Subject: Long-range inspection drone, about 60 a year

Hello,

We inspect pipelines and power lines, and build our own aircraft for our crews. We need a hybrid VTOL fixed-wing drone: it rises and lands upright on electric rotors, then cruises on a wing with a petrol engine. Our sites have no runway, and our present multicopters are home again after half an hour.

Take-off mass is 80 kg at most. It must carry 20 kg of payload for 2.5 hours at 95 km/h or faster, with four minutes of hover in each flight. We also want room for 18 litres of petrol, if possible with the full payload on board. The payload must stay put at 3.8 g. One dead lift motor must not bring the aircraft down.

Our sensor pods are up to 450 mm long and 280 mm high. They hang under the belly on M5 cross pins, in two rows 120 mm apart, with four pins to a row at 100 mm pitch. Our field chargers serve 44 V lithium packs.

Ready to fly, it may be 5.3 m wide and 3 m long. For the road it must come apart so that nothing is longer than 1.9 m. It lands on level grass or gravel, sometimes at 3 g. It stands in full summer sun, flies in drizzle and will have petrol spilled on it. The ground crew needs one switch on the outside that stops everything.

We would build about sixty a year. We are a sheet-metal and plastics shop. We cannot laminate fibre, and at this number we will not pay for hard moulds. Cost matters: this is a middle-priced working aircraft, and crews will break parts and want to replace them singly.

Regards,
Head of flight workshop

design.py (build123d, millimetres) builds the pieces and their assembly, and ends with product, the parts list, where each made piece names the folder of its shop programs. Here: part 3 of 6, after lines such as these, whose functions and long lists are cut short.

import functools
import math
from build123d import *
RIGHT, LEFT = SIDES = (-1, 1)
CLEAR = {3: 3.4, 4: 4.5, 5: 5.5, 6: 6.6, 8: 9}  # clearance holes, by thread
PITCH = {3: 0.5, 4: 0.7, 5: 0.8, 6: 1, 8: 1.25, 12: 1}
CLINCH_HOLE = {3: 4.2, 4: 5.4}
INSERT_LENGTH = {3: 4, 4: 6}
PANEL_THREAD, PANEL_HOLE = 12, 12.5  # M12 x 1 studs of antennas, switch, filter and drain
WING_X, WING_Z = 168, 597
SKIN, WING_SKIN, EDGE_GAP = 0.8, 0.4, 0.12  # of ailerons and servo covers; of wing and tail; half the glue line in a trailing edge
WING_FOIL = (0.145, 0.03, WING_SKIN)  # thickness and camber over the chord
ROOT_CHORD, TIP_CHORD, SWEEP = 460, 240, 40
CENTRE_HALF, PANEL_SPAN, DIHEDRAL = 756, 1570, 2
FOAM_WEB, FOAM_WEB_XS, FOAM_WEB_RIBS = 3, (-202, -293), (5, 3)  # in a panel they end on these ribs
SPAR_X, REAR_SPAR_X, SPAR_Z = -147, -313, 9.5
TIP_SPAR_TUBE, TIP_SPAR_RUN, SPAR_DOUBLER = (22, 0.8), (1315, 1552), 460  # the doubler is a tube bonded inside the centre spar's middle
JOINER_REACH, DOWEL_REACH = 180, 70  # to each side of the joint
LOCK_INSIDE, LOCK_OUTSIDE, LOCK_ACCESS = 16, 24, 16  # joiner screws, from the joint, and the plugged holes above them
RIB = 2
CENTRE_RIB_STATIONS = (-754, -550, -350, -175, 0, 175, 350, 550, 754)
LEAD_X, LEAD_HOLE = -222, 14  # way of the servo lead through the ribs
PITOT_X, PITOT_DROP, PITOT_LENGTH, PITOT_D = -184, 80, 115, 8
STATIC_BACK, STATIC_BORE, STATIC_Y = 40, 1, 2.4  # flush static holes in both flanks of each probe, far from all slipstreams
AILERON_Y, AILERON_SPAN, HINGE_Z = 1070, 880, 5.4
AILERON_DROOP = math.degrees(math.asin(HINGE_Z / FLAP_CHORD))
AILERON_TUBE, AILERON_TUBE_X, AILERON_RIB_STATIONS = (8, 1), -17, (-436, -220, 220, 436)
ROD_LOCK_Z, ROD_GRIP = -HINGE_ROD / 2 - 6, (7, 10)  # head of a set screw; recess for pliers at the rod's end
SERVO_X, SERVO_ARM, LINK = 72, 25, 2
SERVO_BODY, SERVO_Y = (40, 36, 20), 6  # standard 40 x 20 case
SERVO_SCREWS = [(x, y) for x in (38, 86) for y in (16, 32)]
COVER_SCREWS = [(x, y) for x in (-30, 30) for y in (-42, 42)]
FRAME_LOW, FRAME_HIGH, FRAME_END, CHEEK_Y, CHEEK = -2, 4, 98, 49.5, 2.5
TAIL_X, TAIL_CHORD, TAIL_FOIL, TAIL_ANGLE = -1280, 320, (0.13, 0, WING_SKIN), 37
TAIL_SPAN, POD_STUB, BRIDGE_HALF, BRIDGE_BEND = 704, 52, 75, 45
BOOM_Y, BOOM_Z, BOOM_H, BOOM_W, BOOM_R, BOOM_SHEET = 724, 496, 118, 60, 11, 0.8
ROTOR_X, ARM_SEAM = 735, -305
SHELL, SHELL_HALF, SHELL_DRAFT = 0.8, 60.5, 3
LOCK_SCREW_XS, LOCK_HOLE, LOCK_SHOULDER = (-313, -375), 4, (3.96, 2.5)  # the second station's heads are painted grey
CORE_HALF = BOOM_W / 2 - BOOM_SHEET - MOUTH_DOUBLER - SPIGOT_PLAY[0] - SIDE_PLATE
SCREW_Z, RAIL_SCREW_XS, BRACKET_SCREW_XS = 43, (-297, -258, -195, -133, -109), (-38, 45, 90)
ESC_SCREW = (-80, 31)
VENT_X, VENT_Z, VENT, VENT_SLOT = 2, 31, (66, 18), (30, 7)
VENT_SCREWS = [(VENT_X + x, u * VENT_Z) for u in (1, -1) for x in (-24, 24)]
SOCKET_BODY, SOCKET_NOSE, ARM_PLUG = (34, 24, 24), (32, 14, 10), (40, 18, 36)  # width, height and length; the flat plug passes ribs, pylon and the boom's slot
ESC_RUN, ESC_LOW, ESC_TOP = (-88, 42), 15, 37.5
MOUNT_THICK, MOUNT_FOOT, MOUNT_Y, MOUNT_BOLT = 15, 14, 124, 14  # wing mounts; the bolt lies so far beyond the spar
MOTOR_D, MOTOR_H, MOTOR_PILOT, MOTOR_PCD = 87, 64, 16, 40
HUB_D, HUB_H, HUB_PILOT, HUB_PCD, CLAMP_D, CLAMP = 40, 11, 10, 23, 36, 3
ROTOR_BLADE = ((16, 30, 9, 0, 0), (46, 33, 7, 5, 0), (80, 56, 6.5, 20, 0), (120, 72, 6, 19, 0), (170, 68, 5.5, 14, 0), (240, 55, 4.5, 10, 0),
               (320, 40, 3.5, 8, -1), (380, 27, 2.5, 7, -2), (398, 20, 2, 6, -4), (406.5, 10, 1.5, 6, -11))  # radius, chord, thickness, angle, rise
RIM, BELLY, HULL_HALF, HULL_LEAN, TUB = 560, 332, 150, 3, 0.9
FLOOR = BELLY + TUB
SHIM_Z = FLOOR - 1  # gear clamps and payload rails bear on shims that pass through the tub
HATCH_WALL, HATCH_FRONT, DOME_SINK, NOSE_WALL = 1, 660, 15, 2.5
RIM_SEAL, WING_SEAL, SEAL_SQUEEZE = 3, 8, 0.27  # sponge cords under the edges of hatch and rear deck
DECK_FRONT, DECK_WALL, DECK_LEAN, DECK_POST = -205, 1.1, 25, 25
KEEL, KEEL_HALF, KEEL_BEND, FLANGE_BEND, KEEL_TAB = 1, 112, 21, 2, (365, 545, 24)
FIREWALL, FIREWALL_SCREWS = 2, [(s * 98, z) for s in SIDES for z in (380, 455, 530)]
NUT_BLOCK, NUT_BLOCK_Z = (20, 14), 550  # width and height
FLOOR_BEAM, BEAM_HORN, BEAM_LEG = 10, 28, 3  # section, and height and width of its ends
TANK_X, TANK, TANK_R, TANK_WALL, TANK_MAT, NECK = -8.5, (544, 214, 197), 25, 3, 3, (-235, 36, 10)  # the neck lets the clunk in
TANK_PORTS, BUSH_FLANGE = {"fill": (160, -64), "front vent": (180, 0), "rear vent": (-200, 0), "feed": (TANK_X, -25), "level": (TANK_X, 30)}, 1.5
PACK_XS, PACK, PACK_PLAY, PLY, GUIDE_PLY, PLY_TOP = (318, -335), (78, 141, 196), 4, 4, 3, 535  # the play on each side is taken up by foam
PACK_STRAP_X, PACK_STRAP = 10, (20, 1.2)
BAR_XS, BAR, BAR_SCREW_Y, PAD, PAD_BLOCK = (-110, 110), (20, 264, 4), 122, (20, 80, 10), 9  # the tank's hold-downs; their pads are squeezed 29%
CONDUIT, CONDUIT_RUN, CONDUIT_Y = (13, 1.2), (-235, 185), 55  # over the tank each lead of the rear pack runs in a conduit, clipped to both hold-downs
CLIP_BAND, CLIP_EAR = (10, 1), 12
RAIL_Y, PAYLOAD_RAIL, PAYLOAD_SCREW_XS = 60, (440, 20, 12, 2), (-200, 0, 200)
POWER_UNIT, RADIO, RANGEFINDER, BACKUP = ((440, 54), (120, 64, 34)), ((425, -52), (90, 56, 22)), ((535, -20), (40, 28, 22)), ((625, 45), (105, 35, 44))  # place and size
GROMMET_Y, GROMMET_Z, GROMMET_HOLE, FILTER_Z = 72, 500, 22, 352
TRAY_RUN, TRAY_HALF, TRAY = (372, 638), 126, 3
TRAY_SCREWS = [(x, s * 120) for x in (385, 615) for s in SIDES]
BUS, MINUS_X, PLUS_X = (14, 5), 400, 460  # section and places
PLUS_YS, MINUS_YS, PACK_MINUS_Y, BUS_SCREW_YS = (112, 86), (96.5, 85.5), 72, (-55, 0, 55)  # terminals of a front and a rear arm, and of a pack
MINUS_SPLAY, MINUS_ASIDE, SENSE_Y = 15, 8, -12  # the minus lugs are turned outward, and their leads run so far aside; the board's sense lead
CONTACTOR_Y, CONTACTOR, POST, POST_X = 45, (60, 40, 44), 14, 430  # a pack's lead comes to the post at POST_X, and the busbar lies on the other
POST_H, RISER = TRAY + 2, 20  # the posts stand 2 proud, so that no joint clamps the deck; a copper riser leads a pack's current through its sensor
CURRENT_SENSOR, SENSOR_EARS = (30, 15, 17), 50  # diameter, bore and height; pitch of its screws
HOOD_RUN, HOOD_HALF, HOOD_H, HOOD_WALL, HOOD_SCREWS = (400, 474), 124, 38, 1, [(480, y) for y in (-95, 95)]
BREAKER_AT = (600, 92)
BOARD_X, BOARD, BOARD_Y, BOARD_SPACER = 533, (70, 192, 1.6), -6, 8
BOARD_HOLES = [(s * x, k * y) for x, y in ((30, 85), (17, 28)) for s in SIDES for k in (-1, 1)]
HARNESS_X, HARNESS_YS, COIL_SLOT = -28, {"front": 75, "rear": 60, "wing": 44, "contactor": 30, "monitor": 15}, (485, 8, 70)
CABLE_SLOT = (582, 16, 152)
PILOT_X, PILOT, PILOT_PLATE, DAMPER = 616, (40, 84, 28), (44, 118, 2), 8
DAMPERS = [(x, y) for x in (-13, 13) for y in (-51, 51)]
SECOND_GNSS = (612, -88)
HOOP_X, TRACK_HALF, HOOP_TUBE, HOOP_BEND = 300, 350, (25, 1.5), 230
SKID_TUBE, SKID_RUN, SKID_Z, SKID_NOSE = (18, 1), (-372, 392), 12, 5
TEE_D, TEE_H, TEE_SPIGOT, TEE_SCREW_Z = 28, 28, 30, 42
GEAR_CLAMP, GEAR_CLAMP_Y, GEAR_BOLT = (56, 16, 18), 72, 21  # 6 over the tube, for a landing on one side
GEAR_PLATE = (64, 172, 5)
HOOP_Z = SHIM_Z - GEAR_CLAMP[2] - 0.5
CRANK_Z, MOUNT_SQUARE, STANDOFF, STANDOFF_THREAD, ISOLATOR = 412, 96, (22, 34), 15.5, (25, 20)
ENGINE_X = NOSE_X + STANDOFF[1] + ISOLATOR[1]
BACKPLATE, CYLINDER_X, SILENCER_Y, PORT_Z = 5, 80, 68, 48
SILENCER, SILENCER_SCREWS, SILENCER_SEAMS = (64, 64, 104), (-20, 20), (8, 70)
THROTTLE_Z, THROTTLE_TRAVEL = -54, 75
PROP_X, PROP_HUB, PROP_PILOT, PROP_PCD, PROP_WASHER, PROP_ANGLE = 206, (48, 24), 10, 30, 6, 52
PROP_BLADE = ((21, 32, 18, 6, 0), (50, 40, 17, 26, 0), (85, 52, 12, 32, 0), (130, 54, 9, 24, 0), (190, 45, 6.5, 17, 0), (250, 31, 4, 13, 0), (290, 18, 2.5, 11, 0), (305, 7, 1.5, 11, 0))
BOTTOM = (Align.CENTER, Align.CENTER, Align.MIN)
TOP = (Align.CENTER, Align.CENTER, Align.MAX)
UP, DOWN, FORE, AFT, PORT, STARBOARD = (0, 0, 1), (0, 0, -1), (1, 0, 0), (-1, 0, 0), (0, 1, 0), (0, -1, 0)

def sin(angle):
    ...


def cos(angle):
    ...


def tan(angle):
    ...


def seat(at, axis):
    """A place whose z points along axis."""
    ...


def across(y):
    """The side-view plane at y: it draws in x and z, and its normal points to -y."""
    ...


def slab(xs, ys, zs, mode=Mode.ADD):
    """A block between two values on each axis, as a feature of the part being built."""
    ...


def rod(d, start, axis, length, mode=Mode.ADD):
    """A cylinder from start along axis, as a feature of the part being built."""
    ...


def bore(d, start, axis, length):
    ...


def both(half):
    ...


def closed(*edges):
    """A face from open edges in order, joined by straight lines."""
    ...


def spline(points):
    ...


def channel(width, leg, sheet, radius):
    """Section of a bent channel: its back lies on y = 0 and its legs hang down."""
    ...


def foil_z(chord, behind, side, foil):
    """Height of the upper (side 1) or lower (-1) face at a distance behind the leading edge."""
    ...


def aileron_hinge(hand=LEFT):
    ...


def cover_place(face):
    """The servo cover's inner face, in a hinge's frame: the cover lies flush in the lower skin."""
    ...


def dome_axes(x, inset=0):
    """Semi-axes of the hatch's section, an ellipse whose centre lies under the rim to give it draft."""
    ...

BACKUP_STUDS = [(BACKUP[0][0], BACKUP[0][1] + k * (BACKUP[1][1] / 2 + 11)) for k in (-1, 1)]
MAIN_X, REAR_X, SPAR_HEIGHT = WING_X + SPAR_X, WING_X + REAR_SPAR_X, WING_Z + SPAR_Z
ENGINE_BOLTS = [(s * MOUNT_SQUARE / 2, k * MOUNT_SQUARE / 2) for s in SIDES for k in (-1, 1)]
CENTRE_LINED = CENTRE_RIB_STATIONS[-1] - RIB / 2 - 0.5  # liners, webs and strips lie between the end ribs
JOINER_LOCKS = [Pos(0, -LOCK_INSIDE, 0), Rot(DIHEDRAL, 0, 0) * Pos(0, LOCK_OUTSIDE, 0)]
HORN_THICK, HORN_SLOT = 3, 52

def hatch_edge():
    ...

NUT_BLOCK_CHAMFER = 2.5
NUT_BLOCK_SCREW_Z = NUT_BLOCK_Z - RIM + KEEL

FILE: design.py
def make_nut_block(length, screws, d, thread):
    """It takes a wing bolt under the keel's flange; the origin is the corner of web and flange.
    The main one reaches under the wing mount's heel, and brings the pitching moment of wing, booms and tail into the keel's web"""
    width, height = NUT_BLOCK
    with BuildPart() as block:
        slab(both(length / 2), (0, width), (-height, 0))
        chamfer(block.edges().filter_by(Axis.X).group_by(Axis.Z)[-1].sort_by(Axis.Y)[0], NUT_BLOCK_CHAMFER)
        bore(8, (0, MOUNT_Y - KEEL_HALF, 0), DOWN, height)
        for x in screws:
            bore(d, (x, 0, NUT_BLOCK_SCREW_Z), PORT, thread)
            bore(d - PITCH[d], (x, 0, NUT_BLOCK_SCREW_Z), PORT, thread + 3)
    return block.part


def tank_body(wall=0):
    with BuildPart() as body:
        with Locations((TANK_X, 0, wall)):
            Box(*(size - 2 * wall for size in TANK), align=BOTTOM)
        fillet(body.edges().filter_by(Axis.X), TANK_R - wall)
        rod(NECK[1] - 2 * wall, (NECK[0], 0, TANK[2] - 10), UP, NECK[2] + 10 - wall)
    return body.part


NECK_BORE, TANK_PORT = 25, 10


def make_tank():
    """Sheet bent round the long edges and welded to flat ends; 20 litres and 6% of air"""
    with BuildPart() as tank:
        add(tank_body())
        add(tank_body(TANK_WALL), mode=Mode.SUBTRACT)
        bore(NECK_BORE, (NECK[0], 0, TANK[2]), UP, NECK[2])
        for at in TANK_PORTS.values():
            bore(TANK_PORT, (*at, TANK[2]), DOWN, 5)
    return tank.part


def make_pad(length, width, height):
    with BuildPart() as pad:
        with BuildSketch():
            RectangleRounded(length, width, 4)
        extrude(amount=height)
    return pad.part


TANK_MAT_SIZE, TANK_PAD_SIZE = (FLOOR_BEAM, 160, TANK_MAT), (120, 24, 5)
END_PAD_SIZE, PACK_PAD_SIZE = (130, 40, 12), (120, 14, 6)  # they take up 1% of the tank's length, and 2 more or less of a pack's sides


def make_hold_down():
    with BuildPart() as bar:
        with BuildSketch():
            RectangleRounded(*BAR[:2], 5)
            with GridLocations(0, 2 * BAR_SCREW_Y, 1, 2):
                Circle(CLEAR[4] / 2, mode=Mode.SUBTRACT)
            with GridLocations(0, 2 * (CONDUIT_Y + CLIP_EAR), 1, 2):
                Circle(3 / 2, mode=Mode.SUBTRACT)
        extrude(amount=BAR[2])
    return bar.part


def make_payload_rail():
    length, width, height, wall = PAYLOAD_RAIL
    with BuildPart() as rail:
        slab(both(length / 2), both(width / 2), (-height, 0))
        slab(both(length / 2), both(width / 2 - wall), (-height, -wall), Mode.SUBTRACT)
        for x in PAYLOAD_SCREW_XS:
            bore(CLEAR[5], (x, 0, 0), DOWN, wall)
        for x in PAYLOAD_PIN_XS:
            bore(CLEAR[5], (x, -width / 2, PAYLOAD_PIN_Z), PORT, width)
    return rail.part


PAYLOAD_PIN_XS, PAYLOAD_PIN_Z = (-150, -50, 50, 150), -7
STRAP = 1


def make_backup_strap():
    """A hat over the battery, with a tongue bent down at each end."""
    _, (length, width, height) = BACKUP
    half, foot = width / 2 + 0.2, width / 2 + 17
    with BuildPart() as strap:
        with BuildSketch(Plane.YZ) as section:
            Polygon((0, height), (half, height), (half, 0), (foot, 0), (foot, STRAP), (half + STRAP, STRAP), (half + STRAP, height + STRAP), (0, height + STRAP), align=None)
            for corner, radius in (((half, height), STRAP), ((half + STRAP, height + STRAP), 2 * STRAP), ((half, 0), 2 * STRAP), ((half + STRAP, STRAP), STRAP)):
                fillet(section.vertices().sort_by_distance(corner)[0], radius)
        extrude(amount=15, both=True)
        bore(CLEAR[3], (0, BACKUP_STUDS[1][1] - BACKUP[0][1], 0), UP, STRAP)
        mirror(about=Plane.XZ)
        extrude(Plane.XZ * Pos(0, height + STRAP) * channel(length + 0.4 + 2 * STRAP, 12, STRAP, STRAP), 7, both=True)
    return strap.part


CONTACTOR_X, CONTACTOR_SCREW_YS, PILOT_SCREW_YS, DAMPER_HOLE = (POST_X + PLUS_X) / 2, both(14), both(32), 6
BUS_SCREWS = [(MINUS_X, y) for y in BUS_SCREW_YS]
CONTACTOR_SCREWS = [(CONTACTOR_X, middle + y) for middle in both(CONTACTOR_Y) for y in CONTACTOR_SCREW_YS]
SENSOR_SCREWS = [(POST_X, middle + y) for middle in both(CONTACTOR_Y) for y in both(SENSOR_EARS / 2)]
MINUS_TAPS = [*((y, 4) for y in BUS_SCREW_YS), *((s * y, 5) for s in SIDES for y in MINUS_YS), *((y, 6) for y in both(PACK_MINUS_Y)), (SENSE_Y, 3)]
PLUS_TAPS = [(s * y, 5) for s in SIDES for y in PLUS_YS]


def make_power_deck():
    """The insulating plate that keeps the poles apart, and carries board and autopilot"""
    holes = [*((at, CLEAR[4]) for at in TRAY_SCREWS + BUS_SCREWS + CONTACTOR_SCREWS), (SECOND_GNSS, PANEL_HOLE), (BREAKER_AT, PANEL_HOLE),
             *(((x, y), POST + 1) for x in (POST_X, PLUS_X) for y in both(CONTACTOR_Y)), *((at, CLEAR[3]) for at in HOOD_SCREWS + SENSOR_SCREWS),
             *(((BOARD_X + x, y), CLEAR[3]) for x, y in BOARD_HOLES), *(((PILOT_X + x, y), DAMPER_HOLE) for x, y in DAMPERS),
             *(((BOARD_X, y), d) for y, d in ((-62, 52), (0, 44), (62, 52)))]
    with BuildPart() as plate:
        with BuildSketch():
            with Locations((sum(TRAY_RUN) / 2, 0)):
                RectangleRounded(TRAY_RUN[1] - TRAY_RUN[0], 2 * TRAY_HALF, 8)
            for at, d in holes:
                with Locations(at):
                    Circle(d / 2, mode=Mode.SUBTRACT)
            for x, width, length in (CABLE_SLOT, COIL_SLOT, (PILOT_X, 24, 84)):
                with Locations((x, 0)):
                    SlotOverall(length, width, rotation=90, mode=Mode.SUBTRACT)
        extrude(amount=TRAY)
    return plate.part


def make_busbar(holes):
    """It ends 5 past its outermost terminals."""
    with BuildPart() as bar:
        with BuildSketch():
            RectangleRounded(BUS[0], 2 * (max(y for y, _ in holes) + 5), 3)
            for y, d in holes:
                with Locations((0, y)):
                    Circle(d / 2, mode=Mode.SUBTRACT)
        extrude(amount=BUS[1])
    return bar.part


def make_plus_busbar():
    return make_busbar([*PLUS_TAPS, *((y, CLEAR[6]) for y in both(CONTACTOR_Y))])


def make_post_riser():
    """It is clamped between a contactor's post and a pack's lug"""
    with BuildPart() as riser:
        Cylinder(POST / 2, RISER, align=BOTTOM)
        chamfer(riser.edges().group_by(Axis.Z)[-1], 0.5)
        Hole(CLEAR[6] / 2)
    return riser.part


def make_bus_hood():
    """It covers all that is live on the deck, and is open aft, where the sleeved leads leave"""
    back, front = HOOD_RUN
    with BuildPart() as hood:
        for wall, mode in ((0, Mode.ADD), (HOOD_WALL, Mode.SUBTRACT)):
            with BuildSketch(Plane.YZ.offset(back)) as section:
                Rectangle(2 * (HOOD_HALF - wall), HOOD_H - wall, align=(Align.CENTER, Align.MIN))
                fillet(section.vertices().group_by(Axis.Y)[-1], 9 - wall)
            extrude(amount=front - wall - back, mode=mode)
        slab((back + 6, back + 6 + HOOD_WALL), both(CONTACTOR_Y - 8), (0, HOOD_H))
        for x, y in HOOD_SCREWS:
            slab((front, x + 5), (y - 6, y + 6), (0, 2))
            bore(CLEAR[3], (x, y, 0), UP, 2)
    return hood.part


def make_autopilot_plate():
    with BuildPart() as plate:
        with BuildSketch():
            RectangleRounded(*PILOT_PLATE[:2], 6)
            with Locations(*DAMPERS):
                Circle(DAMPER_HOLE / 2, mode=Mode.SUBTRACT)
            with Locations(*((0, y) for y in PILOT_SCREW_YS)):
                Circle(CLEAR[3] / 2, mode=Mode.SUBTRACT)
            SlotOverall(44, 24, rotation=90, mode=Mode.SUBTRACT)
        extrude(amount=PILOT_PLATE[2])
    return plate.part


def make_supply_board():
    with BuildPart() as board:
        with BuildSketch():
            with Locations((0, BOARD_Y)):
                Rectangle(*BOARD[:2])
            with Locations(*BOARD_HOLES):
                Circle(3.2 / 2, mode=Mode.SUBTRACT)
        extrude(amount=BOARD[2])
    return board.part


def make_engine_standoff():
    with BuildPart() as standoff:
        Cylinder(STANDOFF[0] / 2, STANDOFF[1], align=BOTTOM)
        chamfer(standoff.edges().filter_by(GeomType.CIRCLE), 0.5)
        Hole((6 - PITCH[6]) / 2)
        for z, way in ((0, UP), (STANDOFF[1], DOWN)):
            bore(6, (0, 0, z), way, STANDOFF_THREAD)
    return standoff.part


def make_propeller_washer():
    with BuildPart() as washer:
        Cylinder(PROP_HUB[0] / 2 - 2, PROP_WASHER, align=BOTTOM)
        chamfer(washer.edges().group_by(Axis.Z)[-1], 1.5)
        Hole(PROP_PILOT / 2 + 0.1)
        with PolarLocations(PROP_PCD / 2, 6):
            Hole(CLEAR[5] / 2)
    return washer.part


# ---------------------------------------------------------------- landing gear

def make_gear_hoop():
    """Two legs in one tube."""
    with BuildPart() as hoop:
        with BuildLine() as path:
            FilletPolyline((0, -TRACK_HALF, TEE_H), (0, -TRACK_HALF, HOOP_Z), (0, TRACK_HALF, HOOP_Z), (0, TRACK_HALF, TEE_H), radius=HOOP_BEND)
        with BuildSketch(Plane((0, -TRACK_HALF, TEE_H))):
            Circle(HOOP_TUBE[0] / 2)
            Circle(HOOP_TUBE[0] / 2 - HOOP_TUBE[1], mode=Mode.SUBTRACT)
        sweep(path=path.wire())
        for s in SIDES:
            bore(CLEAR[4], (0, s * TRACK_HALF, TEE_SCREW_Z), (0, s, 0), HOOP_TUBE[0])
    return hoop.part


TEE_SPIGOT_D, TEE_BORE, SKID_HOLE = HOOP_TUBE[0] - 2 * HOOP_TUBE[1] - 0.2, (14, 28), SKID_TUBE[0] + 0.25


def make_skid_tee():
    with BuildPart() as tee:
        Cylinder(TEE_D / 2, TEE_H, align=BOTTOM)
        chamfer(tee.edges().group_by(Axis.Z)[-1], 1)
        rod(TEE_SPIGOT_D, (0, 0, TEE_H), UP, TEE_SPIGOT)
        chamfer(tee.edges().group_by(Axis.Z)[-1], 1)
        bore(TEE_BORE[0], (0, 0, TEE_H + TEE_SPIGOT), DOWN, TEE_BORE[1])
        bore(SKID_HOLE, (-TEE_D, 0, SKID_Z), FORE, 2 * TEE_D)
        bore(4, (0, 0, TEE_SCREW_Z), PORT, TEE_D)
    return tee.part


SKID_PLUG, SKID_PLUG_BORE = (SKID_TUBE[0] - 2 * SKID_TUBE[1] - 0.1, 12, 12), (13, 20)  # shank's diameter and length, head's length


def make_skid_plug():
    with BuildPart() as plug:
        Cylinder(SKID_TUBE[0] / 2, SKID_PLUG[2], align=BOTTOM)
        fillet(plug.edges().group_by(Axis.Z)[-1], SKID_NOSE)
        Cylinder(SKID_PLUG[0] / 2, SKID_PLUG[1], align=TOP)
        chamfer(plug.edges().group_by(Axis.Z)[0], 0.5)
        bore(SKID_PLUG_BORE[0], (0, 0, -SKID_PLUG[1]), UP, SKID_PLUG_BORE[1])
    return plug.part


def make_gear_clamp():
    """Half of a clamp; the origin is the hoop's axis."""
    length, width, height = GEAR_CLAMP
    with BuildPart() as clamp:
        slab(both(length / 2), both(width / 2), (0.5, height + 0.5))
        bore(HOOP_TUBE[0], (0, -width, 0), PORT, 2 * width)
        for x in both(GEAR_BOLT):
            bore(CLEAR[5], (x, 0, 0), UP, 2 * height)
    return clamp.part

def make_gear_plate():
    with BuildPart() as plate:
        with BuildSketch():
            RectangleRounded(*GEAR_PLATE[:2], 6)
            with GridLocations(2 * GEAR_BOLT, 2 * GEAR_CLAMP_Y, 2, 2):
                Circle(5 / 2, mode=Mode.SUBTRACT)
            with Locations((11, 0)):  # a bulkhead stands on the other side
                SlotOverall(124, 32, rotation=90, mode=Mode.SUBTRACT)
        extrude(amount=GEAR_PLATE[2])
    return plate.part


# ---------------------------------------------------------------- bought units

def make_motor_stator():
    """Base, hub and 36-slot stack of a lift motor, standing on its mounting face."""
    with BuildPart() as stator:
        with BuildSketch(Plane.XZ):
            Polygon((0, -1.5), (MOTOR_PILOT / 2, -1.5), (MOTOR_PILOT / 2, 0), (24, 0), (24, 7), (MOTOR_D / 2 - 1, 7), (MOTOR_D / 2 - 1, 12), (15, 12), (15, 28), (27, 28), (27, 36),
                    (15, 36), (15, 49), (12, 49), (12, 43), (10, 43), (10, 9), (12, 9), (12, 3), (9, 3), (9, 0), (0, 0), align=None)
        revolve(axis=Axis.Z)
        with BuildSketch(Plane.XY.offset(18)):
            Circle(29)
            with PolarLocations(32.5, 36):
                Rectangle(9, 3.6)
            Circle(26, mode=Mode.SUBTRACT)
        extrude(amount=30)
        with PolarLocations(MOTOR_PCD / 2, 4, 45):
            Cylinder(4 / 2, 10, align=BOTTOM, mode=Mode.SUBTRACT)
    return stator.part


def make_motor_bell():
    """Magnet ring, spokes, shaft and rotor seat of a lift motor."""
    r = MOTOR_D / 2
    with BuildPart() as bell:
        with BuildSketch(Plane.XZ):
            Polygon((0, 1), (7.5, 1), (7.5, 2.9), (6, 2.9), (6, 49.1), (7.5, 49.1), (7.5, 52), (HUB_D / 2, 52), (HUB_D / 2, 59), (38, 57), (38, 13), (r, 13), (r, MOTOR_H - 4), (r - 2, MOTOR_H - 2),
                    (HUB_D / 2, MOTOR_H - 1), (HUB_D / 2, MOTOR_H), (HUB_PILOT / 2, MOTOR_H), (HUB_PILOT / 2, MOTOR_H + HUB_H + CLAMP), (0, MOTOR_H + HUB_H + CLAMP), align=None)
        revolve(axis=Axis.Z)
        with Locations((0, 0, MOTOR_H)):
            with PolarLocations(HUB_PCD / 2, 4, 45):
                Cylinder(4 / 2, 10, align=TOP, mode=Mode.SUBTRACT)
            with PolarLocations(29.5, 8):
                Cylinder(7, 9, align=TOP, mode=Mode.SUBTRACT)
    return bell.part


def make_motor_bearing():
    """6901: 12 x 24 x 6."""
    with BuildPart() as bearing:
        Cylinder(12, 6, align=BOTTOM)
        Hole(6.01)
    return bearing.part


def blade(rows, hand):
    """A blade along x that pushes toward +z when it turns anticlockwise (hand 1) or clockwise."""
    sections = []
    for radius, chord, thick, angle, rise in rows:
        turns = [360 * k / 14 for k in range(14)]
        flat = [(chord * (cos(t) / 2 - 0.1 * (radius > 60)), thick / 2 * sin(t) * (1 + 0.35 * cos(t))) for t in turns]
        points = [Vector(radius, hand * (u * cos(angle) - v * sin(angle)), rise + u * sin(angle) + v * cos(angle)) for u, v in flat]
        sections.append(Wire([Edge.make_spline(points, periodic=True, parameters=list(range(15)))]))
    return Solid.make_loft(sections)


def make_airscrew(rows, hand, hub, pilot, pcd, holes, thread, start=0):
    with BuildPart() as screw:
        Cylinder(hub[0] / 2, hub[1])
        with PolarLocations(0, 2):
            add(blade(rows, hand))
        Hole(pilot / 2 + 0.05)
        with PolarLocations(pcd / 2, holes, start):
            Hole(CLEAR[thread] / 2)
    return screw.part


def make_lift_rotor(hand):
    return make_airscrew([(ROTOR_BLADE[0][0] - 6, *ROTOR_BLADE[0][1:]), *ROTOR_BLADE[1:]], hand, (HUB_D, HUB_H), HUB_PILOT, HUB_PCD, 4, 4, 45)


def make_propeller():
    return make_airscrew([(PROP_BLADE[0][0] - 9, *PROP_BLADE[0][1:]), *PROP_BLADE[1:]], 1, PROP_HUB, PROP_PILOT, PROP_PCD, 6, 5)


ESC_TAPS, ESC_PLUS = [ESC_SCREW, *VENT_SCREWS[:2]], (ESC_RUN[0], -10, (ESC_LOW + ESC_TOP) / 2)


def make_speed_controller():
    """In the arm's frame, for the upper motor; its sides are screwed to the side plates, which spread its heat."""
    with BuildPart() as esc:
        slab(ESC_RUN, both(CORE_HALF), (ESC_LOW, ESC_TOP))
        with Locations(*((VENT_X + 9 * k, s * CORE_HALF, ESC_TOP) for k in (-1, 0, 1) for s in SIDES)):
            Box(3, 8, 28, mode=Mode.SUBTRACT)
        for s in SIDES:
            for x, z in ESC_TAPS:
                bore(3, (x, s * CORE_HALF, z), (0, -s, 0), 7)
        bore(4, ESC_PLUS, FORE, 8)
    return esc.part


def make_turned(profile):
    """A round bought part from its (radius, z) outline."""
    with BuildPart() as piece:
        with BuildSketch(Plane.XZ):
            Polygon(*profile, align=None)
        revolve(axis=Axis.Z)
    return piece.part


def stepped(*steps, hole=0):
    """Outline of a shaft from (diameter, z from, z to) steps."""
    return [(hole / 2, steps[0][1]), *((d / 2, z) for d, z0, z1 in steps for z in (z0, z1)), (hole / 2, steps[-1][2])]


LEAD_SOCKET = stepped((LEAD_HOLE, -8, 0), (18, 0, 2), (12, 2, 9))  # M12 x 1 coupling
LEAD_PLUG = [(0, 9), (6, 9), (6, 3), (7.5, 3), (7.5, 14), (6, 14), (6, 22), (0, 22)]
LAMP = stepped((35, -10, 34))
LAMP_LENS = [(0, 34), (13, 34), (13, 36), (9, 38.5), (0, 39.5)]
LINK_ANTENNA = [(0, -11), (PANEL_THREAD / 2, -11), (PANEL_THREAD / 2, 0), (11, 0), (11, 101), (8, 105), (0, 105)]
GNSS_ANTENNA = [(0, -11), (PANEL_THREAD / 2, -11), (PANEL_THREAD / 2, 0), (25, 0), (25, 10), (20, 16), (0, 17)]
STOP_SWITCH = stepped((10, -30, -12), (PANEL_THREAD, -12, 0), (19, 0, 3), (13, 3, 6))
DRAIN_VALVE = stepped((5, -22, -11), (PANEL_THREAD, -11, 0), (16, 0, 8), (10, 8, 22), (18, 22, 30), (6, 30, 48), hole=3)
NIPPLE = stepped((4, -18, -8), (6, -8, 0), (10, 0, 4), (6, 4, 20), hole=2)
FUEL_FILTER = stepped((10, -22, -11), (PANEL_THREAD, -11, 0), (20, 0, 26), (5, 26, 36), hole=3)
GROMMET = stepped((27, -FIREWALL - 2, -FIREWALL), (GROMMET_HOLE, -FIREWALL, 0), (27, 0, 2), hole=17)
TANK_BUSH = stepped((TANK_PORT + 0.6, -TANK_WALL - 3, 0), (15, 0, BUSH_FLANGE), hole=4.6)  # squeezed 17%; the elbow swells its end behind the wall
BREAKER = stepped((20, -36, 0), (PANEL_THREAD, 0, 10), (9, 10, 20))
FILLER_CAP = stepped((NECK_BORE + 3, -10, -TANK_WALL - 0.6), (NECK_BORE + 0.6, -TANK_WALL - 0.6, 0), (42, 0, 12))
PAYLOAD_SOCKET = stepped((PANEL_THREAD, -11, 0), (18, 0, 3), (12, 3, 10))
ISOLATOR_SHAPE = [(0, -12), (3, -12), (3, 0), (ISOLATOR[0] / 2, 0), (ISOLATOR[0] / 2, ISOLATOR[1]), (3, ISOLATOR[1]), (3, ISOLATOR[1] - 9), (0, ISOLATOR[1] - 9)]
DAMPER_SHAPE = stepped((8, -TRAY - 1.5, -TRAY), (DAMPER_HOLE, -TRAY, 0), (11, 0, DAMPER), (DAMPER_HOLE, DAMPER, DAMPER + PILOT_PLATE[2]), (8, DAMPER + PILOT_PLATE[2], DAMPER + PILOT_PLATE[2] + 1.5), hole=3)
THUMB_SCREW = stepped((4, -8, 0), (8, 0, 5), (16, 5, 9))
LATCH_SCREW = stepped((3, -6, 0), (6, 0, 5), (12, 5, 7.5))
LINK_PIN = stepped((3, -8, 0), (4, 0, LINK + 0.4), (7, LINK + 0.4, LINK + 2.4))
SHELL_SCREW = stepped((3, -5, 0), (4, 0, SHELL + 0.1), (7, SHELL + 0.1, SHELL + 1.9))
LOCK_BOLT = stepped((3, -LOCK_SHOULDER[1] - 4, -LOCK_SHOULDER[1]), (LOCK_SHOULDER[0], -LOCK_SHOULDER[1], 0), (7, 0, 1.8))
SHIM, TIE_MOUNT = stepped((10, 0, FLOOR - SHIM_Z), hole=5.1), (14, 8, 5)
WING_PLUG = [(0, 1), (7, 0.9), (10, 0.4), (10, 0), (LOCK_ACCESS / 2 + 0.2, 0), (LOCK_ACCESS / 2 + 0.2, -3), (6.7, -3), (6.7, -0.5), (0, -0.5)]


SOCKET_FLANGE, LATCH = 3, (0.5, 8, 2)  # a barb on each side of the socket's nose: height, width and place
PLUG_BACK = SOCKET_FLANGE + ARM_PLUG[2]


def make_arm_socket():
    (width, height, length), (barb, barb_width, barb_z) = SOCKET_BODY, LATCH
    with BuildPart() as socket:
        with BuildSketch():
            RectangleRounded(width, height, 3)
        extrude(amount=-length)
        with BuildSketch():
            RectangleRounded(width + 8, height + 6, 3)
        extrude(amount=SOCKET_FLANGE)
        with Locations((0, 0, SOCKET_FLANGE)):
            Box(*SOCKET_NOSE, align=BOTTOM)
        with BuildSketch(Plane.YZ):
            with Locations((0, SOCKET_FLANGE + barb_z)):
                Trapezoid(SOCKET_NOSE[1] + 2 * barb, 3, 80, align=(Align.CENTER, Align.MIN))
        extrude(amount=barb_width / 2, both=True)
    return socket.part


def make_arm_plug():
    """Its two latches catch on the socket's barbs; its frame is the socket's."""
    _, barb_width, barb_z = LATCH
    with BuildPart() as plug:
        with BuildSketch(Plane.XY.offset(SOCKET_FLANGE)):
            RectangleRounded(*ARM_PLUG[:2], 3)
        extrude(amount=ARM_PLUG[2])
        with Locations((0, 0, SOCKET_FLANGE)):
            Box(SOCKET_NOSE[0] + 0.1, SOCKET_NOSE[1] + 0.1, SOCKET_NOSE[2], align=BOTTOM, mode=Mode.SUBTRACT)
        slab(both(barb_width / 2 + 0.2), both(ARM_PLUG[1]), (SOCKET_FLANGE + barb_z - 0.1, SOCKET_FLANGE + barb_z + 4), Mode.SUBTRACT)
    return plug.part


def make_tie_mount():
    with BuildPart() as mount:
        Box(*TIE_MOUNT, align=BOTTOM)
        Hole(3 / 2)
    return mount.part


def make_edging(d):
    """A rubber channel round a hole in the keel."""
    return make_turned(stepped((d + 7, -KEEL - 1, -KEEL), (d, -KEEL, 0), (d + 7, 0, 1), hole=d - 3))


ELBOW_Z, ELBOW_REACH, FEED_STEM, VALVE_COIL, PROBE_HEAD, CLUNK = 7, 18, 22, (20, 26), (24, 14), (12, 20)
VENT_STEM, VENT_FLOAT, VENT_OUTLET_Z = 11, (16, 18), 13  # the float's housing, and the outlet above its seat


def tank_stem(dip):
    """A tube with a barb that catches under its bush."""
    barb = -BUSH_FLANGE - TANK_WALL - 3
    return [(0, -dip), (2.5, -dip), (2.5, barb - 3), (3.1, barb), (2.5, barb), (2.5, 0)]


def make_tank_elbow(dip, body=(14, 12), outlet=ELBOW_Z):
    """A hose elbow; the one that fills and drains the tank reaches its floor."""
    with BuildPart() as elbow:
        add(make_turned([*tank_stem(dip), (body[0] / 2, 0), (body[0] / 2, body[1]), (0, body[1])]))
        rod(5, (0, 0, outlet), FORE, ELBOW_REACH)
        bore(3, (0, 0, outlet), DOWN, dip + outlet)
        bore(3, (0, 0, outlet), FORE, ELBOW_REACH)
    return elbow.part


def make_level_probe():
    return make_turned([*tank_stem(TANK[2] - 8), (PROBE_HEAD[0] / 2, 0), (PROBE_HEAD[0] / 2, PROBE_HEAD[1]), (0, PROBE_HEAD[1])])


def make_cord(d, points):
    with BuildPart() as cord:
        path = spline(points)
        with BuildSketch(Plane(origin=path @ 0, z_dir=path % 0)):
            Circle(d / 2)
        sweep(path=path)
    return cord.part


def rim_seal_y(x):
    """It lies on the keel's flange, and the hatch's flank squeezes it."""
    a, b = dome_axes(x, HATCH_WALL)
    return a * math.sqrt(1 - ((DOME_SINK + RIM_SEAL / 2) / b) ** 2) - RIM_SEAL * (0.5 - SEAL_SQUEEZE)


def make_hatch_seal():
    start, end = WING_X + 1, HATCH_FRONT - 21
    return make_cord(RIM_SEAL, [(x, rim_seal_y(x), 0) for x in (start + (end - start) * k / 8 for k in range(9))])


def make_wing_seal():
    """It lies on the wing, inside the hatch's rear edge, where the gap between them squeezes it."""
    def middle(t):
        at, way = hatch_edge() @ t, hatch_edge() % t

        def gap(inward):
            x, y = at.X + inward * way.Y, at.Y - inward * way.X
            (a, b), wing = dome_axes(x, HATCH_WALL), WING_Z + foil_z(ROOT_CHORD, WING_X - x, 1, WING_FOIL)
            return x, y, wing, RIM - DOME_SINK + b * math.sqrt(1 - (y / a) ** 2) - wing

        x, y, wing, height = min((gap(WING_SEAL / 4 + k / 5) for k in range(100)), key=lambda found: abs(found[3] - WING_SEAL * (1 - SEAL_SQUEEZE)))
        return x, y, wing + height - WING_SEAL / 2 + 0.8 * HATCH_WALL

    return make_cord(WING_SEAL, [middle(0.2 + 0.05 * k) for k in range(13)])


DECK_SEAL_Y = HULL_HALF - RIM_SEAL / 2 * tan(DECK_LEAN) - (DECK_WALL + RIM_SEAL * (0.5 - SEAL_SQUEEZE)) / cos(DECK_LEAN)


def make_servo_case():
    """In a hinge's frame."""
    length, height, width = SERVO_BODY
    with BuildPart() as case:
        slab((SERVO_X + 10 - length, SERVO_X + 10), (SERVO_Y, SERVO_Y + height), both(width / 2))
        fillet(case.edges().filter_by(Axis.Y), 2)
        slab((SERVO_X - 38, SERVO_X + 18), (12, 36), (FRAME_LOW - 3, FRAME_LOW))
        for x, y in SERVO_SCREWS:
            bore(3.2, (x, y, 0), DOWN, 10)
        bore(6.1, (SERVO_X, SERVO_Y, 0), PORT, 8)
    return case.part


def make_servo_output():
    """The output shaft with its arm."""
    with BuildPart() as output:
        with BuildSketch(Plane.XZ):
            with Locations((0, -SERVO_ARM / 2)):
                SlotCenterToCenter(SERVO_ARM, 9, rotation=90)
            with Locations((0, -SERVO_ARM)):
                Circle(3.1 / 2, mode=Mode.SUBTRACT)
        extrude(amount=-HORN_THICK)
        rod(12, (0, 0, 0), PORT, SERVO_Y - 0.2)
        rod(6, (0, 0, 0), PORT, SERVO_Y + 7.8)
    return output.part


def make_air_data_sensor():
    with BuildPart() as sensor:
        slab(both(12), both(8), (-4, 18))
        bore(PITOT_D, (0, 0, -4), UP, 12)
    return sensor.part


def make_pitot_probe():
    """The middle bore takes the pitot pressure; the two beside it are shut in front, and take the static pressure from the flanks."""
    static = PITOT_LENGTH - STATIC_BACK
    with BuildPart() as probe:
        with BuildLine() as path:
            FilletPolyline((0, 0, 8), (0, 0, -PITOT_DROP), (PITOT_LENGTH, 0, -PITOT_DROP), radius=12)
        with BuildSketch(Plane.XY.offset(8)):
            Circle(PITOT_D / 2)
            Circle(1, mode=Mode.SUBTRACT)
            with GridLocations(0, 2 * STATIC_Y, 1, 2):
                Circle(0.7, mode=Mode.SUBTRACT)
        sweep(path=path.wire())
        for s in SIDES:
            rod(2, (static + 2, s * STATIC_Y, -PITOT_DROP), FORE, STATIC_BACK - 2)
            bore(STATIC_BORE, (static, s * STATIC_Y, -PITOT_DROP), (0, s, 0), PITOT_D)
    return probe.part


THROTTLE_SCREW_XS, THROTTLE_FACE, PLUG_CAP, FUEL_INLET = (-12, 28), 30, (148, 32), 28


def make_crankcase():
    """Backplate, crankcase, alternator stator and carburettor."""
    with BuildPart() as case:
        with BuildSketch(Plane.YZ):
            Circle(40)
            for angle in (45, -45):
                SlotCenterToCenter(MOUNT_SQUARE * math.sqrt(2), 24, rotation=angle)
            with Locations(*ENGINE_BOLTS):
                Circle(CLEAR[6] / 2, mode=Mode.SUBTRACT)
        extrude(amount=BACKPLATE)
        with BuildSketch():
            Polygon((0, 0), (0, 34), (36, 34), (42, 40), (120, 40), (138, 24), (152, 24), (152, 42), (176, 42), (176, 0), align=None)
        revolve(axis=Axis.X)
        slab((CYLINDER_X - 34, CYLINDER_X + 34), both(42), both(32))
        rod(34, (CYLINDER_X, 0, 0), DOWN, 65)
        add(Solid.make_cone(24, 18, 10, Plane((CYLINDER_X, 0, -65), z_dir=DOWN)))  # air filter
        slab((CYLINDER_X - 17, CYLINDER_X + 33), (8, THROTTLE_FACE), (THROTTLE_Z - 8, THROTTLE_Z + 8))
        rod(5, (CYLINDER_X, 0, FILTER_Z - CRANK_Z), AFT, FUEL_INLET)
        bore(20, (CYLINDER_X, 0, -40), DOWN, 44)
        bore(6.1, (CYLINDER_X, -14, THROTTLE_Z), PORT, 50)
        for x in THROTTLE_SCREW_XS:
            bore(3, (CYLINDER_X + x, THROTTLE_FACE, THROTTLE_Z), STARBOARD, 8)
        bore(20.1, (30, 0, 0), FORE, 160)
    return case.part


def make_cylinder(hand):
    """A finned cylinder with its head and plug cap; it lies along y, with the exhaust port on top."""
    with BuildPart() as cylinder:
        rod(54, (0, 42, 0), PORT, 84)
        with BuildSketch(*(across(y) for y in range(52, 124, 9))):
            RectangleRounded(86, 84, 16)
        extrude(amount=-3)
        slab(both(40), (121, 127), both(38))
        with Locations(*((0, 127, z) for z in (-32, -22, 22, 32))):
            Box(72, 10, 3, align=(Align.CENTER, Align.MIN, Align.CENTER))
        for x in both(30):
            for z in both(11):
                rod(8.5, (x, 127, z), PORT, 5)  # head bolts
        rod(20, (0, 127, 0), PORT, 30)
        rod(13, (0, PLUG_CAP[0], 0), AFT, PLUG_CAP[1])
        slab(both(28), (SILENCER_Y - 14, SILENCER_Y + 14), (0, PORT_Z))
        bore(18, (0, SILENCER_Y, PORT_Z), DOWN, 20)
        for x in SILENCER_SCREWS:
            bore(5, (x, SILENCER_Y, PORT_Z), DOWN, 14)
        if hand == RIGHT:
            mirror(about=Plane.XZ, mode=Mode.REPLACE)
    return cylinder.part


def make_crank():
    """Crankshaft, alternator drum and propeller hub."""
    with BuildPart() as crank:
        with BuildSketch():
            Polygon((30.2, 0), (30.2, 10), (176.2, 10), (176.2, 15), (180, 15), (180, 44), (148, 44), (148, 52), (184, 52), (190, 44), (190, 23), (PROP_X, 23),
                    (PROP_X, PROP_PILOT / 2), (PROP_X + 39, PROP_PILOT / 2), (PROP_X + 39, 0), align=None)
        revolve(axis=Axis.X)
        for k in range(6):
            bore(5, (PROP_X, PROP_PCD / 2 * cos(60 * k), PROP_PCD / 2 * sin(60 * k)), AFT, 14)
            bore(13, (179, 34 * cos(60 * k + 30), 34 * sin(60 * k + 30)), FORE, 12)
    return crank.part


def make_butterfly():
    with BuildPart() as valve:
        rod(6, (0, -13.8, 0), PORT, 13.8 + THROTTLE_FACE - 4)
        Cylinder(9.7, 1)
        slab(both(3), (THROTTLE_FACE - 8, THROTTLE_FACE), both(1), Mode.SUBTRACT)
    return valve.part


def make_throttle_servo():
    """Its origin is the output's axis on the mounting face."""
    with BuildPart() as case:
        slab((-7, 23), (0, 28), both(7))
        slab((THROTTLE_SCREW_XS[0] - 4, THROTTLE_SCREW_XS[1] + 4), (0, 3), both(7))
        for x in THROTTLE_SCREW_XS:
            bore(CLEAR[3], (x, 0, 0), PORT, 3)
        bore(5.1, (0, 0, 0), PORT, 8)
    return case.part


def make_throttle_output():
    """Its blade drives the slot in the butterfly's spindle."""
    with BuildPart() as output:
        rod(5, (0, -3.8, 0), PORT, 11.6)
        slab(both(2.2), (-8, -3.8), both(1))
    return output.part


def make_silencer():
    with BuildPart() as can:
        with BuildSketch(Plane.XY.offset(4)):
            RectangleRounded(*SILENCER[:2], 16)
        extrude(amount=SILENCER[2] - 4)
        fillet(can.edges().group_by(Axis.Z)[-1], 6)
        with BuildSketch(*(Plane.XY.offset(z) for z in SILENCER_SEAMS)):
            RectangleRounded(SILENCER[0] + 2, SILENCER[1] + 2, 17)
        extrude(amount=2)
        for x in both(21):
            bore(9, (x, 18, SILENCER[2] - 14), PORT, SILENCER[1])  # side outlets
        slab(both(28), both(14), (0, 4))
        rod(20, (0, 0, SILENCER[2] - 16), PORT, SILENCER[1] / 2 + 8)
        bore(17, (0, 0, SILENCER[2] - 16), PORT, SILENCER[1])
        bore(18, (0, 0, 0), UP, SILENCER[2] - 8)
        for x in SILENCER_SCREWS:
            bore(CLEAR[5], (x, 0, 0), UP, 10)
            bore(10, (x, 0, 10), UP, SILENCER[2])
    return can.part


def make_eared_box(size, hole=CLEAR[3], fins=0, lens=0):
    """An electronics box with a screw ear at each end."""
    length, width, height = size
    with BuildPart() as box:
        Box(*size, align=BOTTOM)
        fillet(box.edges().filter_by(Axis.Z), 3)
        with BuildSketch():
            SlotCenterToCenter(length + 12, 12)
            with GridLocations(length + 12, 0, 2, 1):
                Circle(hole / 2, mode=Mode.SUBTRACT)
        extrude(amount=2)
        if fins:
            with Locations((0, 0, height)):
                with GridLocations(0, 7, 1, fins):
                    Box(length - 24, 4, 12, mode=Mode.SUBTRACT)
        if lens:
            Cylinder(lens / 2, 5, align=TOP)
    return box.part


def make_block(size, radius=3, taps=(), thread=3):
    """A boxed unit, with tapped holes in its underside."""
    with BuildPart() as block:
        Box(*size, align=BOTTOM)
        fillet(block.edges(), radius)
        for y in taps:
            bore(thread, (0, y, 0), UP, 8)
    return block.part


PACK_SOCKET_X, PACK_SOCKET, PACK_PLUG, PLUG_GRIP = -20, (22, 36, 10), (30, 44, 35), 0.05
PLUG_TERMINAL = (-PACK_PLUG[0] / 2, 8, 23)  # of the plus pole; the pack's fuse is screwed into it


def make_lift_battery():
    """It is lifted by the band on its top."""
    with BuildPart() as pack:
        add(make_block(PACK, 6))
        with Locations((PACK_SOCKET_X, 0, PACK[2] - 1)):
            Box(*PACK_SOCKET[:2], PACK_SOCKET[2] + 1, align=BOTTOM)
        extrude(Plane.YZ.offset(22) * Pos(0, PACK[2] + 14) * channel(90, 15, 1.5, 8), 10, dir=FORE)
    return pack.part


def make_battery_plug():
    with BuildPart() as plug:
        add(make_block(PACK_PLUG, 2))
        Box(PACK_SOCKET[0] - PLUG_GRIP, *PACK_SOCKET[1:], align=BOTTOM, mode=Mode.SUBTRACT)
        bore(6, PLUG_TERMINAL, FORE, 10)
    return plug.part


def make_pack_strap():
    """It is drawn tight round a pack and its shelf; the origin lies under the shelf."""
    width, webbing = PACK_STRAP
    with BuildPart() as strap:
        for grown, mode in ((webbing, Mode.ADD), (0, Mode.SUBTRACT)):
            with BuildSketch(Plane.YZ) as loop:
                with Locations((0, -grown)):
                    Rectangle(PACK[1] + 2 * grown, PLY + PACK[2] + 2 * grown, align=(Align.CENTER, Align.MIN))
                fillet(loop.vertices().group_by(Axis.Y)[-1], 6 + grown)
            extrude(amount=width / 2, both=True, mode=mode)
    return strap.part


CONTACTOR_POSTS = [x - CONTACTOR_X for x in (POST_X, PLUS_X)]


def make_contactor():
    """It hangs from its top face; its two posts stand up through the deck."""
    with BuildPart() as contactor:
        Box(*CONTACTOR, align=TOP)
        fillet(contactor.edges().filter_by(Axis.Z), 5)
        for y in CONTACTOR_SCREW_YS:
            bore(4, (0, y, 0), DOWN, 8)
        for x in CONTACTOR_POSTS:
            rod(POST, (x, 0, 0), UP, POST_H)
            bore(6, (x, 0, POST_H), DOWN, 10)
    return contactor.part


def make_current_sensor():
    d, hole, height = CURRENT_SENSOR
    with BuildPart() as sensor:
        Cylinder(d / 2, height, align=BOTTOM)
        with BuildSketch():
            SlotCenterToCenter(SENSOR_EARS, 9, rotation=90)
            with GridLocations(0, SENSOR_EARS, 1, 2):
                Circle(CLEAR[3] / 2, mode=Mode.SUBTRACT)
        extrude(amount=2)
        Hole(hole / 2)
    return sensor.part


def make_conduit_clip():
    """Its origin is the conduit's axis, and its two ears lie toward y."""
    (width, band), r = CLIP_BAND, CONDUIT[0] / 2
    with BuildPart() as clip:
        with BuildSketch(Plane.YZ):
            Circle(r + band)
            with Locations((0, -r - band)):
                Rectangle(CLIP_EAR + 5, 2 * band, align=Align.MIN)
            Circle(r, mode=Mode.SUBTRACT)
        extrude(amount=width / 2, both=True)
        bore(CLEAR[3], (0, CLIP_EAR, 0), DOWN, 2 * r)
    return clip.part


def make_terminal_fuse(size, thread, stud, tapped_depth=0):
    """It screws into a terminal, and takes the lug or lead on its other end."""
    with BuildPart() as fuse:
        with BuildSketch():
            RegularPolygon(size[0] / 2, 6)
        extrude(amount=size[1])
        rod(thread, (0, 0, 0), DOWN, stud)
        if tapped_depth:
            bore(thread, (0, 0, size[1]), DOWN, tapped_depth)
    return fuse.part


ARM_LUG, PACK_LUG, SENSE_LUG = (5, 10, 1.5, 8.2, 22), (6, 14, 1.5, 11, 30), (3, 7, 1, 4, 16)  # screw, width and thickness of the palm, barrel, reach


def make_cable_lug(screw, width, palm, barrel, reach):
    with BuildPart() as lug:
        with BuildSketch():
            with Locations((-width / 2, 0)):
                SlotOverall(2 * width, width)
            Circle((screw + 0.3) / 2, mode=Mode.SUBTRACT)
        extrude(amount=palm)
        rod(barrel, (1 - width, 0, barrel / 2 + 0.1), AFT, reach - width + 1)
    return lug.part


def make_spacer(d, length, across_flats, stud=0):
    with BuildPart() as spacer:
        with BuildSketch():
            RegularPolygon(across_flats / 2, 6, major_radius=False)
        extrude(amount=length)
        bore(d, (0, 0, length), DOWN, 10 if stud else length)
        if stud:
            rod(d, (0, 0, 0), DOWN, stud)
    return spacer.part


# ---------------------------------------------------------------- fasteners

CAP_HEAD = {3: (5.5, 2.5), 4: (7, 3), 5: (8.5, 4), 6: (10, 5), 8: (13, 6)}  # ISO 4762: head and key
BUTTON_HEAD = {3: (5.7, 2), 4: (7.6, 2.5), 5: (9.5, 3), 6: (10.5, 4)}  # ISO 7380
NUT = {3: (5.5, 4), 4: (7, 5), 6: (10, 3), 12: (18, 6)}  # across flats and height
CLINCH_BODY = {3: (6.3, 1.5), 4: (7.9, 2)}  # diameter and height


@functools.cache
def make_screw(d, length, button=False):
    head, key = (BUTTON_HEAD if button else CAP_HEAD)[d]
    height = 0.55 * d if button else d
    with BuildPart() as screw:
        with BuildSketch(Plane.XZ):
            shank = Edge.make_line((0, height), (0, -length)), Edge.make_line((d / 2, -length), (d / 2, 0))
            crown = Edge.make_three_point_arc((head / 2, 0.08 * d), (0.38 * head, 0.36 * d), (0.2 * head + 0.1, height)) if button else Edge.make_line((head / 2, 0.08 * d), (head / 2, height))
            add(closed(*shank, Edge.make_line((head / 2, 0), (head / 2, 0.08 * d)), crown))
        revolve(axis=Axis.Z)
        with BuildSketch(Plane.XY.offset(height)):
            RegularPolygon(key / 2, 6, major_radius=False)
        extrude(amount=-0.55 * height, mode=Mode.SUBTRACT)
    return screw.part


def make_tapping_screw(length):
    with BuildPart() as screw:
        add(make_turned([(0, -length), (0.3, -length), (1.45, 2.3 - length), (1.45, 0), (2.75, 0), (2.75, 1.4), (1.8, 2.4), (0, 2.4)]))
        for xs, ys in ((1.3, 0.3), (0.3, 1.3)):
            slab(both(xs), both(ys), (1.2, 2.4), Mode.SUBTRACT)
    return screw.part


@functools.cache
def make_nut(d):
    return make_spacer(d, NUT[d][1], NUT[d][0])


def make_clinch_nut(d):
    return make_turned(stepped((CLINCH_HOLE[d], -0.9, 0), (CLINCH_BODY[d][0], 0, CLINCH_BODY[d][1]), hole=d))


def make_insert(d):
    return make_turned(stepped((d + 1, -INSERT_LENGTH[d], 0), hole=d))


# ---------------------------------------------------------------- how it goes together

PLACES, JOINS, BODIES, JOINTS, LOOPS, DRIVES = {}, [], {"frame": []}, [], [], []


def point(place, at=(0, 0, 0)):
    return [round(v, 3) for v in (place * Pos(*at)).position]


def heading(place, way=UP):
    return [round(v, 5) for v in (place * Pos(*way)).position - place.position]


def join(how, copies, *others):
    JOINS.extend([copy, other, how] for copy in copies for group in others for other in group)


def join_each(how, copies, others):
    JOINS.extend([copy, other, how] for copy, other in zip(copies, others))


class Module:
    """A sub-assembly: its frame, and the steps that build it."""

    def __init__(self, name, frame=Pos()):
        self.name, self.frame, self.steps = name, frame, []

    def place(self, piece, *places, body=None):
        known = PLACES.setdefault(piece, [])
        known += [self.frame * place for place in places]
        copies = [f"{piece}-{n + 1}" for n in range(len(known) - len(places), len(known))]
        if body:
            BODIES.setdefault(body, []).extend(copies)
        return copies

    def step(self, copies, way=None, travel=60):
        self.steps.append({"put": list(copies), **({"from": heading(self.frame, way), "travel": round(travel)} if way else {})})
        return copies

    def put(self, piece, places, way=None, travel=60, body=None):
        return self.step(self.place(piece, *places, body=body), way, travel)

    def drive_in(self, piece, places, travel=25, body=None, way=UP):
        """Screws, nuts and plugs come along their own axis."""
        copies, steps = self.place(piece, *places, body=body), {}
        for copy, place in zip(copies, places):
            steps.setdefault(tuple(heading(place, way)), []).append(copy)
        for axis, group in steps.items():
            self.step(group, axis, travel)
        return copies

    def thread_on(self, piece, x, ys, z, end, turn=Rot()):
        """Ribs and fittings slide along y from the spar's end."""
        return [self.put(piece, [Pos(x, y, z) * turn], (0, math.copysign(1, end - y), 0), abs(end - y) + 20)[0] for y in ys]

    def take(self, module, way, travel):
        self.steps.append({"group": module.name, "steps": module.steps})
        self.step(["@" + module.name], way, travel)


SIDE_NAME, WEB_NAMES = {RIGHT: "right", LEFT: "left"}, ("front", "rear")
FLIP, ABOUT = Rot(180, 0, 0), Rot(0, 0, 180)
WING = Pos(WING_X, 0, WING_Z)
ENGINE = Pos(ENGINE_X, 0, CRANK_Z)


def outward(hand):
    return Rot() if hand == LEFT else ABOUT


def panel_frame(hand):
    return Pos(WING_X, hand * (CENTRE_HALF + 1), SPAR_HEIGHT) * Rot(hand * DIHEDRAL, 0, 0) * Pos(0, hand, -SPAR_Z)


def arm_frame(end, hand):
    return Pos(end * ROTOR_X, hand * BOOM_Y, BOOM_Z) * (Rot() if end > 0 else ABOUT)


def pod_frame(hand):
    return Pos(TAIL_X, hand * BOOM_Y, BOOM_Z)


def tail_frame(hand):
    return pod_frame(hand) * Rot(-hand * TAIL_ANGLE, 0, 0) * Pos(0, -hand * (POD_STUB + TAIL_SPAN / 2), 0)


def add_hinge(name, place, axis, on="frame", moves=None, travel=None):
    JOINTS.append({"name": name, "type": "hinge", "on": on, "moves": moves or name, "at": point(place), "axis": heading(place, axis), **({"range": travel} if travel else {})})


def fit_servo(module, hinge, face, name):
    """A servo comes in through the window, and its cover goes over the arm."""
    down, cover = heading(hinge, DOWN), hinge * cover_place(face)
    unit = module.place("Servo", hinge) + module.place("Servo output", hinge * Pos(SERVO_X, 0, 0), body=name + " servo")
    module.step(unit, down, 50)
    module.drive_in("Servo screw", [hinge * seat((x, y, FRAME_LOW - 3), DOWN) for x, y in SERVO_SCREWS])
    module.put("Servo cover", [cover], down, 30)
    module.drive_in("Cover screw", [cover * seat((x, y, -SKIN), DOWN) for x, y in COVER_SCREWS])
    DRIVES.append({"joint": name + " servo", "by": unit, "rated": 3, "peak": 5, "speed": 350})


def fit_pushrod(module, hinge, name, travel):
    """Arm, pushrod and horn make a parallelogram, so the surface follows its servo one to one."""
    world = module.frame * hinge
    module.put("Pushrod", [hinge * Pos(0, -0.2, -SERVO_ARM)], heading(hinge, STARBOARD), 10, name + " pushrod")
    for x, body in ((0, name), (SERVO_X, name + " servo")):
        module.drive_in("Link pin", [hinge * seat((x, 0, -SERVO_ARM), STARBOARD)], 14, body)
        module.drive_in("Lock nut M3", [hinge * seat((x, HORN_THICK, -SERVO_ARM), PORT)], 8, body)
    add_hinge(name + " servo", world * Pos(SERVO_X, SERVO_Y + 4, 0), PORT, travel=both(travel))
    add_hinge(name, world, PORT, travel=both(travel))
    add_hinge(name + " pushrod", world * Pos(SERVO_X, -1.2, -SERVO_ARM), PORT, on=name + " servo")
    LOOPS.append({"between": [name + " pushrod", name], "at": point(world, (0, -1.2, -SERVO_ARM)), "axis": heading(world, PORT)})


def set_inserts(module, d, places, *owners):
    """Knurled inserts are melted into the nylon; "press" is the nearest join"""
    join_each("press", module.drive_in(f"Insert M{d}", places, 20), owners if len(owners) > 1 else owners * len(places))


def lock_rod(module, hinge, owner):
    """A set screw holds a hinge rod, so that the surface can be taken off."""
    head = hinge * seat((0, 0, ROD_LOCK_Z), DOWN)
    set_inserts(module, 3, [head], *owner)
    module.drive_in("Set screw M3x6", [head])


def clinch_sides(module, xs, half, owner):
    """Nuts on the inside of both legs of a channel."""
    join("press", module.drive_in("Clinch nut M3", [seat((x, s * half, SCREW_Z), (0, -s, 0)) for s in SIDES for x in xs], 10), owner)


def build_channel(name, piece, frame, xs, half):
    m = Module(name, frame)
    clinch_sides(m, xs, half, m.put(piece, [Pos()]))
    return m


def fit_shells(module, name, strip, strip_place, inner):
    """Each liner is bonded in its skin, and the nose strip in the lower one; then the two shells close on ribs and webs."""
    skins, liners = [], []
    for level, way in (("lower", DOWN), ("upper", UP)):
        shell = Module(f"{module.name} {level} shell", module.frame)
        skins += shell.put(f"{name} {level} skin", [Pos()])
        liners += shell.put(f"{name} {level} liner", [Pos()], tuple(-v for v in way), 60)
        if level == "lower":
            nose = shell.put(strip, [strip_place], UP, 40)
        module.take(shell, way, 90)
    join_each("glue", liners, skins)
    join("glue", skins[1:] + nose, skins[:1])
    join("glue", nose, skins[1:])
    join("glue", inner, liners)
    return skins, liners

def build_centre_wing():
    m = Module("centre wing", WING)
    spar = m.put("Centre spar", [Pos(SPAR_X, -CENTRE_HALF, SPAR_Z)])
    join("glue", m.put("Spar doubler", [Pos(SPAR_X, -SPAR_DOUBLER / 2, SPAR_Z)], PORT, CENTRE_HALF + SPAR_DOUBLER), spar)
    ribs, ends = m.thread_on("Centre rib", 0, [0], 0, CENTRE_HALF), []
    rear = m.put("Rear spar", [Pos(REAR_SPAR_X, -CENTRE_HALF, SPAR_Z)], PORT, CENTRE_HALF + 20)
    for s in SIDES:
        end, stations = s * CENTRE_HALF, [s * y for y in CENTRE_RIB_STATIONS if y > 0]
        join("glue", m.thread_on("Main wing mount", SPAR_X, [s * MOUNT_Y], SPAR_Z, end), spar)
        join("glue", m.thread_on("Rear wing mount", REAR_SPAR_X, [s * MOUNT_Y], SPAR_Z, end, ABOUT), rear)
        ribs += m.thread_on("Centre rib", 0, stations[:-1], 0, end)
        join("glue", m.thread_on("Main boom saddle", SPAR_X, [s * BOOM_Y], SPAR_Z, end), spar)
        join("glue", m.thread_on("Rear boom saddle", REAR_SPAR_X, [s * BOOM_Y], SPAR_Z, end), rear)
        ends += m.thread_on("End rib", 0, stations[-1:], 0, end)
        join("glue", m.drive_in("Lead socket", [WING.inverse() * wing_socket(s)]), ends[-1:])
        join("glue", m.put("Wing dowel", [Pos(REAR_SPAR_X, s * (CENTRE_HALF + 1), SPAR_Z) * outward(s)], (0, s, 0), DOWEL_REACH + 10), rear)
    webs = [m.put(f"Centre {name} web", [Pos(x, 0, 0)], UP, 60)[0] for name, x in zip(WEB_NAMES, FOAM_WEB_XS)]
    skins, _ = fit_shells(m, "Centre", "Centre nose strip", Pos(0, -CENTRE_LINED, 0), ribs + webs)
    lower = skins[:1]
    join("glue", ribs + ends, spar, rear)
    join("glue", ends, skins)
    join("glue", m.put("Wing seal", [WING.inverse()], UP, 20), skins[1:])
    for s in SIDES:
        join("glue", m.put("Pylon", [WING.inverse() * Pos(0, s * BOOM_Y, 0)], DOWN, 50), lower)
        join("glue", m.put(f"{SIDE_NAME[s].title()} wing seat", [WING.inverse()], DOWN, 50), lower)
    return m


def wing_socket(hand):
    return seat((WING_X + LEAD_X, hand * (CENTRE_RIB_STATIONS[-1] + RIB / 2), SPAR_HEIGHT), (0, hand, 0))


def build_joiner(hand, frame):
    m = Module(SIDE_NAME[hand] + " joiner", frame)
    tube = m.put("Wing joiner", [Pos()])
    nuts = [lock * Plane(origin=(0, 0, 0), x_dir=(-way, 0, 0), z_dir=(0, way, 0)).location for lock, way in zip(JOINER_LOCKS, (1, -1))]
    join("glue", m.drive_in("Joiner nut", nuts, JOINER_REACH, way=DOWN), tube)
    return m


def build_aileron(hand):
    name, hinge = SIDE_NAME[hand] + " aileron", panel_frame(hand) * aileron_hinge(hand)
    m = Module(name, hinge * Rot(0, -AILERON_DROOP, 0))
    tube = m.put("Aileron tube", [Pos(AILERON_TUBE_X, -AILERON_SPAN / 2, 0)], body=name)
    ribs = m.put("Aileron horn", [Rot(0, AILERON_DROOP, 0)], PORT, AILERON_SPAN / 2 + 20, name)
    for y in sorted(AILERON_RIB_STATIONS, key=abs):
        ribs += m.put("Aileron rib", [Pos(0, y, 0)], (0, math.copysign(1, y), 0), AILERON_SPAN / 2 - abs(y) + 10, name)
    skins = m.put("Aileron skin", [Pos()], UP, 20, name) + m.put("Aileron skin", [FLIP], DOWN, 40, name)
    join("glue", ribs, tube, skins)
    join("glue", skins[:1], skins[1:])
    return m
